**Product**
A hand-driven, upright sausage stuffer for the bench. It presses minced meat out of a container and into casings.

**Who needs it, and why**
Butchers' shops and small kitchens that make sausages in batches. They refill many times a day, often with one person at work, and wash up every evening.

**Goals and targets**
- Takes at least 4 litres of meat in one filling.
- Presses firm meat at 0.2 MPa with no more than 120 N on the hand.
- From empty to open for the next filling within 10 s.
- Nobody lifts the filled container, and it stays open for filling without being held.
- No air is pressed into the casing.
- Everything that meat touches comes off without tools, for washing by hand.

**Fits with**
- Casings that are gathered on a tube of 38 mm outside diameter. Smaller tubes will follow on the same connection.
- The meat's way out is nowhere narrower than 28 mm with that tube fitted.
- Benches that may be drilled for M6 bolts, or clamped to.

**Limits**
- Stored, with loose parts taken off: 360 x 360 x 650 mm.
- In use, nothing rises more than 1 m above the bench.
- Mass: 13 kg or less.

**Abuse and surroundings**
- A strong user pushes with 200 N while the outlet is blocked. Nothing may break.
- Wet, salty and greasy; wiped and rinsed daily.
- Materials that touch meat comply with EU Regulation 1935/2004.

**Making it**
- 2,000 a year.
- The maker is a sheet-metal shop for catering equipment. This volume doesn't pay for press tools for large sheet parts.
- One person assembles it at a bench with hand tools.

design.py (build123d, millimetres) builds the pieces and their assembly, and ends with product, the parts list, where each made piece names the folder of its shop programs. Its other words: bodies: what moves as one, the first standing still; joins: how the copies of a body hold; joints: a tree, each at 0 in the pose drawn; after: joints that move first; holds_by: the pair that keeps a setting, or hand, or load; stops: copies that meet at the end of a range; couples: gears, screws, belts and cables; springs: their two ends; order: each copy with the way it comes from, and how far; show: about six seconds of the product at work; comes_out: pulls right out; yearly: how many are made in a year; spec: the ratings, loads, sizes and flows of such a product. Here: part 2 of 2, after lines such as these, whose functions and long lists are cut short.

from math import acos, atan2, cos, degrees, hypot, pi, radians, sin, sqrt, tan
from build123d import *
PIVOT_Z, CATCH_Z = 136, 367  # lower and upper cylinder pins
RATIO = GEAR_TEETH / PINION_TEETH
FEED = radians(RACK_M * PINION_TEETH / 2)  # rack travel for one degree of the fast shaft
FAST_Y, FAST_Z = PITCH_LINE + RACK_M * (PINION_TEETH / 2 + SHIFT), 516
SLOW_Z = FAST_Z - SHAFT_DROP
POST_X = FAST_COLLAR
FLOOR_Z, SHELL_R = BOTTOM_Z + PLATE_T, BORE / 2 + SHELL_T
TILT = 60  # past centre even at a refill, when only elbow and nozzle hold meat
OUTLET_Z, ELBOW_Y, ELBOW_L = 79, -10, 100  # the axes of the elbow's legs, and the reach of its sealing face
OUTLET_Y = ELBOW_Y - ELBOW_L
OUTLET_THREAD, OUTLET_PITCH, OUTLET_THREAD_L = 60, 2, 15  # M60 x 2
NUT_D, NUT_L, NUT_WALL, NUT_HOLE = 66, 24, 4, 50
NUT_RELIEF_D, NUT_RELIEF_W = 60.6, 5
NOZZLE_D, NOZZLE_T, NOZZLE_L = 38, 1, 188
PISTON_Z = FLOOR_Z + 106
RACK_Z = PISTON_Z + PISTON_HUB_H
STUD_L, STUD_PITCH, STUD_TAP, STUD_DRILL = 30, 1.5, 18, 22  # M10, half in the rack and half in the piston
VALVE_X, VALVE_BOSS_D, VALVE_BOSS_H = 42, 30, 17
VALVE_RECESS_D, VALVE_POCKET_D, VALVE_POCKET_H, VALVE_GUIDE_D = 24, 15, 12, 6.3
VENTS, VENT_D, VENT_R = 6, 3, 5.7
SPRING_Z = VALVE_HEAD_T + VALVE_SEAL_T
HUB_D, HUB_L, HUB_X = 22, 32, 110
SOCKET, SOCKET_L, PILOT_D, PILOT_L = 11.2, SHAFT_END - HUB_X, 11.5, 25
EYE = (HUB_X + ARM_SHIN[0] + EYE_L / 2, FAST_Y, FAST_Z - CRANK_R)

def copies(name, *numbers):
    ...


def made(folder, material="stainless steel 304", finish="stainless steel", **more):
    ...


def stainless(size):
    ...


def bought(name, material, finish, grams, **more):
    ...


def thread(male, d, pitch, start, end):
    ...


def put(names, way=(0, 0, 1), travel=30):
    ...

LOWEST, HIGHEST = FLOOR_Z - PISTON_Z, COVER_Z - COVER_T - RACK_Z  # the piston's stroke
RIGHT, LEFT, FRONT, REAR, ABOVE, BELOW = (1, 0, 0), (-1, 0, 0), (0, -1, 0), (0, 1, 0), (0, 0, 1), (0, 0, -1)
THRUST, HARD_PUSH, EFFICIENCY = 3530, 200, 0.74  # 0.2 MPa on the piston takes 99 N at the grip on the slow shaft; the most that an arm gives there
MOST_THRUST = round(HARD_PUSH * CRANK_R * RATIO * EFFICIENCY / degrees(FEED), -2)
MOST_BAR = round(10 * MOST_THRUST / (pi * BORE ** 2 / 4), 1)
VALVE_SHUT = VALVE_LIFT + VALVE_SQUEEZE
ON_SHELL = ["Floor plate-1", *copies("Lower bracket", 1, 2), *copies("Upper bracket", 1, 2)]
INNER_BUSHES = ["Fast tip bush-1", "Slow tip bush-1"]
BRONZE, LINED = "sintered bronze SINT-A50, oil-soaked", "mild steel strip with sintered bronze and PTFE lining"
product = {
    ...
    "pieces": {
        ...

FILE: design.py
        "Fast shaft": made("fast_shaft", "case-hardening steel 16MnCr5", "nickel"),
        "Slow shaft": made("slow_shaft", "case-hardening steel 16MnCr5", "nickel"),
        "Large gear": made("large_gear", "case-hardening steel 16MnCr5", "zinc steel"),
        "Rack": made("rack", "steel C45", "chrome"),
        "Piston": made("piston", "aluminium A356", "aluminium"),
        "Gasket": made("gasket", "silicone", "white rubber"),
        "Valve pin": made("valve_pin"),

        "Valve spring": made("valve_spring"),
        "Cylinder": made("cylinder"),
        "Floor plate": made("floor_plate"),
        "Lower bracket": made("lower_bracket"),
        "Upper bracket": made("upper_bracket"),
        "Elbow": made("elbow", threads=[thread(True, OUTLET_THREAD, OUTLET_PITCH, (0, -ELBOW_L, 0), (0, OUTLET_THREAD_L - ELBOW_L, 0))]),
        "Nozzle nut": made("nozzle_nut", threads=[thread(False, OUTLET_THREAD, OUTLET_PITCH, (0, 0, 0), (0, 0, NUT_L - NUT_WALL - NUT_RELIEF_W))]),
        "Nozzle cone": made("nozzle_cone"),
        "Nozzle tube": made("nozzle_tube"),
        "Crank": made("crank"),
        "Grip": made("grip", "PP", "white plastic"),
        "Foot bolt": stainless("ISO4017 M8x16"),
        "Foot nut": stainless("ISO7040 M8"),
        "Seat bolt": stainless("ISO4017 M8x16"),
        "Cylinder pin": stainless("ISO4762 M10x16"),
        "Pin washer": stainless("ISO7089 M10"),
        "Dome nut": stainless("DIN1587 M10"),
        "Cover screw": stainless("ISO7045 M4x6"),
        "Clinch nut": {**stainless("CLINCH M4"), "material": "stainless steel 420"},  # a hardened grade, to clinch into 304
        "Piston screw": stainless("ROD M10x30"),
        "Grip spindle": {**stainless("shoulder screw 12 x 60, M10, ISO 7379, stainless"), "grams": 76, "threads": [thread(True, 10, 1.5, (0, 0, -3), (0, 0, -16))]},
        "Valve screw": {**stainless("knurled thumb screw M4 x 8, with collar, head 16 x 9.5"), "grams": 8.6, "threads": [thread(True, 4, 0.7, (0, 0, 0), (0, 0, -8))]},
        "Valve seal": bought("flat silicone washer 6 x 20 x 1.5, food grade", "silicone", "white rubber", 0.5),
        # The pair presses the fast shaft between its bushes, which drag with 1.1 N m; the raised rack and piston pull with 0.3
        "Disc spring": bought("disc spring DIN 2093 C, 31.5 x 16.3 x 0.8, 687 N", "spring steel", "oiled spring steel", 3.6, flexible=True),
        "Thrust washer": bought("support washer 16 x 22 x 1, hardened, DIN 988", "spring steel", "oiled spring steel", 1.4),
        "Gear pin": bought("slotted spring pin ISO 8752 5 x 40, heavy duty, 17.54 kN", "spring steel", "oiled spring steel", 3.7),
        "Fast bush": bought("sintered bronze bush 25 x 32 x 20", BRONZE, "bronze", 41),
        "Slow bush": bought("sintered bronze bush 18 x 24 x 18", BRONZE, "bronze", 23.5),
        "Fast tip bush": bought("flanged composite bush 16 x 18 x 17, flange 24", LINED, "tin-plated steel", 8.3),
        "Slow tip bush": bought("flanged composite bush 12 x 14 x 12, flange 20", LINED, "tin-plated steel", 4.8),
        "Rack bush": bought("flanged plain bush 28 x 32 x 20, flange 39, plastic, food grade", "filled pa6 with solid lubricant", "light grey plastic", 6.5),
    },
    "bodies": {
        "frame": ["Base-1"],
        "fast shaft": ["Fast shaft-1", "Large gear-1", "Gear pin-1"],
        "slow shaft": ["Slow shaft-1"],
        "crank": ["Crank-1", "Grip spindle-1"],
        "grip": ["Grip-1"],
        "ram": ["Rack-1", "Piston screw-1"],
        "piston": ["Piston-1", "Gasket-1", "Valve spring-1"],
        "valve": ["Valve pin-1", "Valve seal-1", "Valve screw-1"],
        "cylinder": ["Cylinder-1", *ON_SHELL, "Elbow-1", "Nozzle cone-1", "Nozzle tube-1"],  # the nozzle comes off with its nut
        "nut": ["Nozzle nut-1"],
    },
    "joins": [
        *[[name, "Base-1", "weld"] for name in copies("Base rail", 1, 2)],  # TIG stitches along the lips
        ["Tilt rest-1", "Right upright-1", "weld"],  # spot welds, polished out
        ["Tilt rest-2", "Left upright-1", "weld"],
        ["Elbow-1", "Floor plate-1", "weld"],  # TIG, right through from the meat side before the shell goes on, ground flush
        *[[name, "Cylinder-1", "weld"] for name in ON_SHELL],  # TIG from outside, on an expanding mandrel that keeps the bore round
        ["Nozzle tube-1", "Nozzle cone-1", "weld"],  # TIG
        *[[name, "Gear cover-1", "press"] for name in copies("Clinch nut", *range(1, 13))],
        ["Gear pin-1", "Large gear-1", "press"],  # spring pins are 0.4 oversize when free, and are drawn as they sit
        ["Gear pin-1", "Fast shaft-1", "press"],
        # The upright backs the two bronze bushes, which keep the shafts in; a shaft that is pulled out brings its bush along
        *[[name, "Gear seat-1", "press"] for name in ("Fast bush-1", "Slow bush-1", *INNER_BUSHES, *copies("Rack bush", 1, 2))],
    ],
    "joints": [
        {"name": "fast", "type": "hinge", "on": "frame", "moves": "fast shaft", "at": (0, FAST_Y, FAST_Z), "axis": LEFT, "range": [LOWEST / FEED, HIGHEST / FEED], "holds_by": ["Disc spring-2", "Fast shaft-1"]},
        {"name": "slow", "type": "hinge", "on": "frame", "moves": "slow shaft", "at": (POST_X, 0, SLOW_Z), "axis": LEFT},
        {"name": "ram", "type": "slide", "on": "frame", "moves": "ram", "at": (0, 0, FAST_Z), "axis": ABOVE, "range": [LOWEST, HIGHEST]},
        # For stuffing the crank is moved to the slow shaft, which has the same square; it is jointed to the fast one only
        {"name": "crank off", "type": "slide", "on": "fast shaft", "moves": "crank", "at": (HUB_X, FAST_Y, FAST_Z), "axis": RIGHT, "range": [0, SOCKET_L + 4], "comes_out": True},
        {"name": "grip", "type": "hinge", "on": "crank", "moves": "grip", "at": EYE, "axis": RIGHT},
        {"name": "valve", "type": "slide", "on": "piston", "moves": "valve", "at": (VALVE_X, 0, PISTON_Z), "axis": ABOVE, "range": [0, VALVE_SHUT]},
        # Its weight keeps the cylinder on the lower pins, upright or on the rests; tilted, it lifts off for washing
        {"name": "tilt", "type": "hinge", "on": "frame", "moves": "cylinder", "at": (0, 0, PIVOT_Z), "axis": LEFT, "range": [0, TILT], "after": {"fast": HIGHEST / FEED}},
        {"name": "piston off", "type": "screw", "on": "ram", "moves": "piston", "at": (0, 0, RACK_Z), "axis": BELOW, "pitch": STUD_PITCH, "range": [0, 180 * STUD_L / STUD_PITCH],
         "after": {"fast": HIGHEST / FEED, "tilt": TILT}, "comes_out": True},
        {"name": "nut", "type": "screw", "on": "cylinder", "moves": "nut", "at": (0, OUTLET_Y, OUTLET_Z), "axis": FRONT, "pitch": OUTLET_PITCH, "range": [0, 3600], "comes_out": True},
    ],
    "couples": [
        {"follows": "ram", "drive": "fast", "ratio": FEED, "between": ["Rack-1", "Fast shaft-1"]},
        {"follows": "slow", "drive": "fast", "ratio": -RATIO, "between": ["Slow shaft-1", "Large gear-1"]},
    ],
    "stops": [
        {"joint": "ram", "at": LOWEST, "between": ["Piston-1", "Floor plate-1"]},
        {"joint": "ram", "at": HIGHEST, "between": ["Piston-1", "Lower cover-1"]},
        {"joint": "valve", "at": 0, "between": ["Valve screw-1", "Piston-1"]},
        {"joint": "valve", "at": VALVE_SHUT, "between": ["Valve seal-1", "Piston-1"]},
        {"joint": "tilt", "at": 0, "between": ["Upper bracket-1", "Cylinder pin-2"]},
        {"joint": "tilt", "at": TILT, "between": ["Lower bracket-1", "Tilt rest-1"]},
    ],
    "springs": [{"copy": "Valve spring-1", "from": ["valve", (VALVE_X, 0, PISTON_Z + SPRING_Z)], "to": ["piston", (VALVE_X, 0, PISTON_Z + VALVE_POCKET_H)]}],
    "order": [
        put("Base-1"),
        put(copies("Base rail", 1, 2), BELOW),
        {"group": "left side", "steps": [
            put("Left upright-1"), put(["Tilt rest-2", "Pin washer-6"], RIGHT), put(copies("Cylinder pin", 3, 4), RIGHT),
            put(copies("Pin washer", 3, 4), LEFT), put(copies("Dome nut", 3, 4), LEFT)]},
        put("@left side"),
        put(copies("Foot bolt", 3, 4)),
        put(copies("Foot nut", 3, 4), BELOW),
        {"group": "cylinder", "steps": [
            put("Floor plate-1"), put("Elbow-1", BELOW), put("Cylinder-1", ABOVE),
            put(["Lower bracket-1", "Upper bracket-1"], RIGHT), put(["Lower bracket-2", "Upper bracket-2"], LEFT)]},
        put("@cylinder", RIGHT, 200),
        {"group": "valve", "steps": [put("Valve pin-1"), put("Valve seal-1")]},
        {"group": "piston", "steps": [put("Piston-1"), put("Gasket-1", BELOW), put("Valve spring-1", BELOW), put("@valve", BELOW), put("Valve screw-1")]},
        {"group": "cover", "steps": [
            put("Gear cover-1"),
            {"put": copies("Clinch nut", 1, 2, 3, 4), "path": [(-50, 0, 0), (0, 0, -130)]},
            {"put": copies("Clinch nut", 5, 6, 7, 8), "path": [(50, 0, 0), (0, 0, -130)]},
            {"put": copies("Clinch nut", 9, 10), "path": [(0, 0, 3), (-30, 0, 0), (0, 0, -20)]},
            {"put": copies("Clinch nut", 11, 12), "path": [(0, 0, 3), (30, 0, 0), (0, 0, -20)]}]},
        {"group": "drive", "steps": [  # the teeth get a film of food-grade grease
            put("Gear seat-1"), put(INNER_BUSHES, RIGHT, 140), put("Rack bush-1"), put("Rack bush-2", BELOW), put("Rack-1", ABOVE, 340),
            put("Thrust washer-1", REAR, 50), put("Disc spring-1", REAR, 50), put("Disc spring-2", REAR, 50), put("Large gear-1", REAR, 90),
            put("Fast shaft-1", RIGHT, 140), put("Gear pin-1", REAR, 50), put("Fast bush-1", RIGHT, 70), put("Slow shaft-1", RIGHT, 80), put("Slow bush-1", RIGHT, 70),
            put("@cover", ABOVE, 240), put("Lower cover-1", BELOW, 220), put(copies("Cover screw", 9, 10, 11, 12), BELOW),
            put("Piston screw-1", BELOW), put("@piston", BELOW)]},
        put("@drive", ABOVE, 360),
        put(copies("Seat bolt", 3, 4) + copies("Cover screw", 5, 6, 7, 8), LEFT),
        {"group": "right side", "steps": [
            put("Right upright-1"), put(["Tilt rest-1", "Pin washer-5"], LEFT), put(copies("Cylinder pin", 1, 2), LEFT),
            put(copies("Pin washer", 1, 2), RIGHT), put(copies("Dome nut", 1, 2), RIGHT)]},

        # The seat's bolts are tightened last, with the piston at the bottom of the bore to line the rack up
        put("@right side", RIGHT, 90),
        put(copies("Foot bolt", 1, 2)),
        put(copies("Foot nut", 1, 2), BELOW),
        put(copies("Seat bolt", 1, 2) + copies("Cover screw", 1, 2, 3, 4), RIGHT),
        {"group": "nozzle", "steps": [put("Nozzle cone-1"), put("Nozzle tube-1", FRONT)]},
        put("@nozzle", FRONT),
        put("Nozzle nut-1", FRONT, 230),
        {"group": "crank", "steps": [put("Crank-1"), put("Grip-1", RIGHT), put("Grip spindle-1", RIGHT, 100)]},
        put("@crank", RIGHT),
    ],
    "show": [
        {"move": {"fast": HIGHEST / FEED}, "seconds": 2},
        {"move": {"tilt": TILT}, "seconds": 0.8},
        {"move": {"tilt": 0}, "seconds": 0.8},
        {"move": {"fast": LOWEST / FEED}, "seconds": 3, "steady": True},
        {"move": {"fast": 0}, "seconds": 0.8},
    ],

    "spec": {
        "size": [None, None, 680],
        "grams": 14400,
        # The same arm gives THRUST on the slow shaft, while bolts or the two clamps hold the machine to the bench
        "work": [{"drive": "fast", "by": "arm", "out": "ram", "travel": HIGHEST - LOWEST, "newtons": THRUST / RATIO}],
        "loads": [
            {"in": "Cylinder-1", "bar": MOST_BAR},
            {"on": "Piston-1", "newtons": MOST_THRUST, "way": ABOVE, "at": (0, 0, PISTON_Z)},
            {"on": "Floor plate-1", "newtons": MOST_THRUST, "way": BELOW},
            {"on": "Grip-1", "newtons": HARD_PUSH, "way": FRONT}],
        "flows": [
            {"of": "minced meat", "bar": 2, "in": (0, ELBOW_Y + 22, FLOOR_Z - 3), "out": (0, OUTLET_Y - NOZZLE_L, OUTLET_Z - 16), "bore": 28},
            {"of": "air", "bar": 0.1, "in": (VALVE_X + 11, 0, PISTON_Z + 2), "out": (VALVE_X + VENT_R, 0, PISTON_Z + VALVE_BOSS_H - 1),
             "open": {"valve": 0}, "shut": {"valve": VALVE_SHUT}}],
    },
}
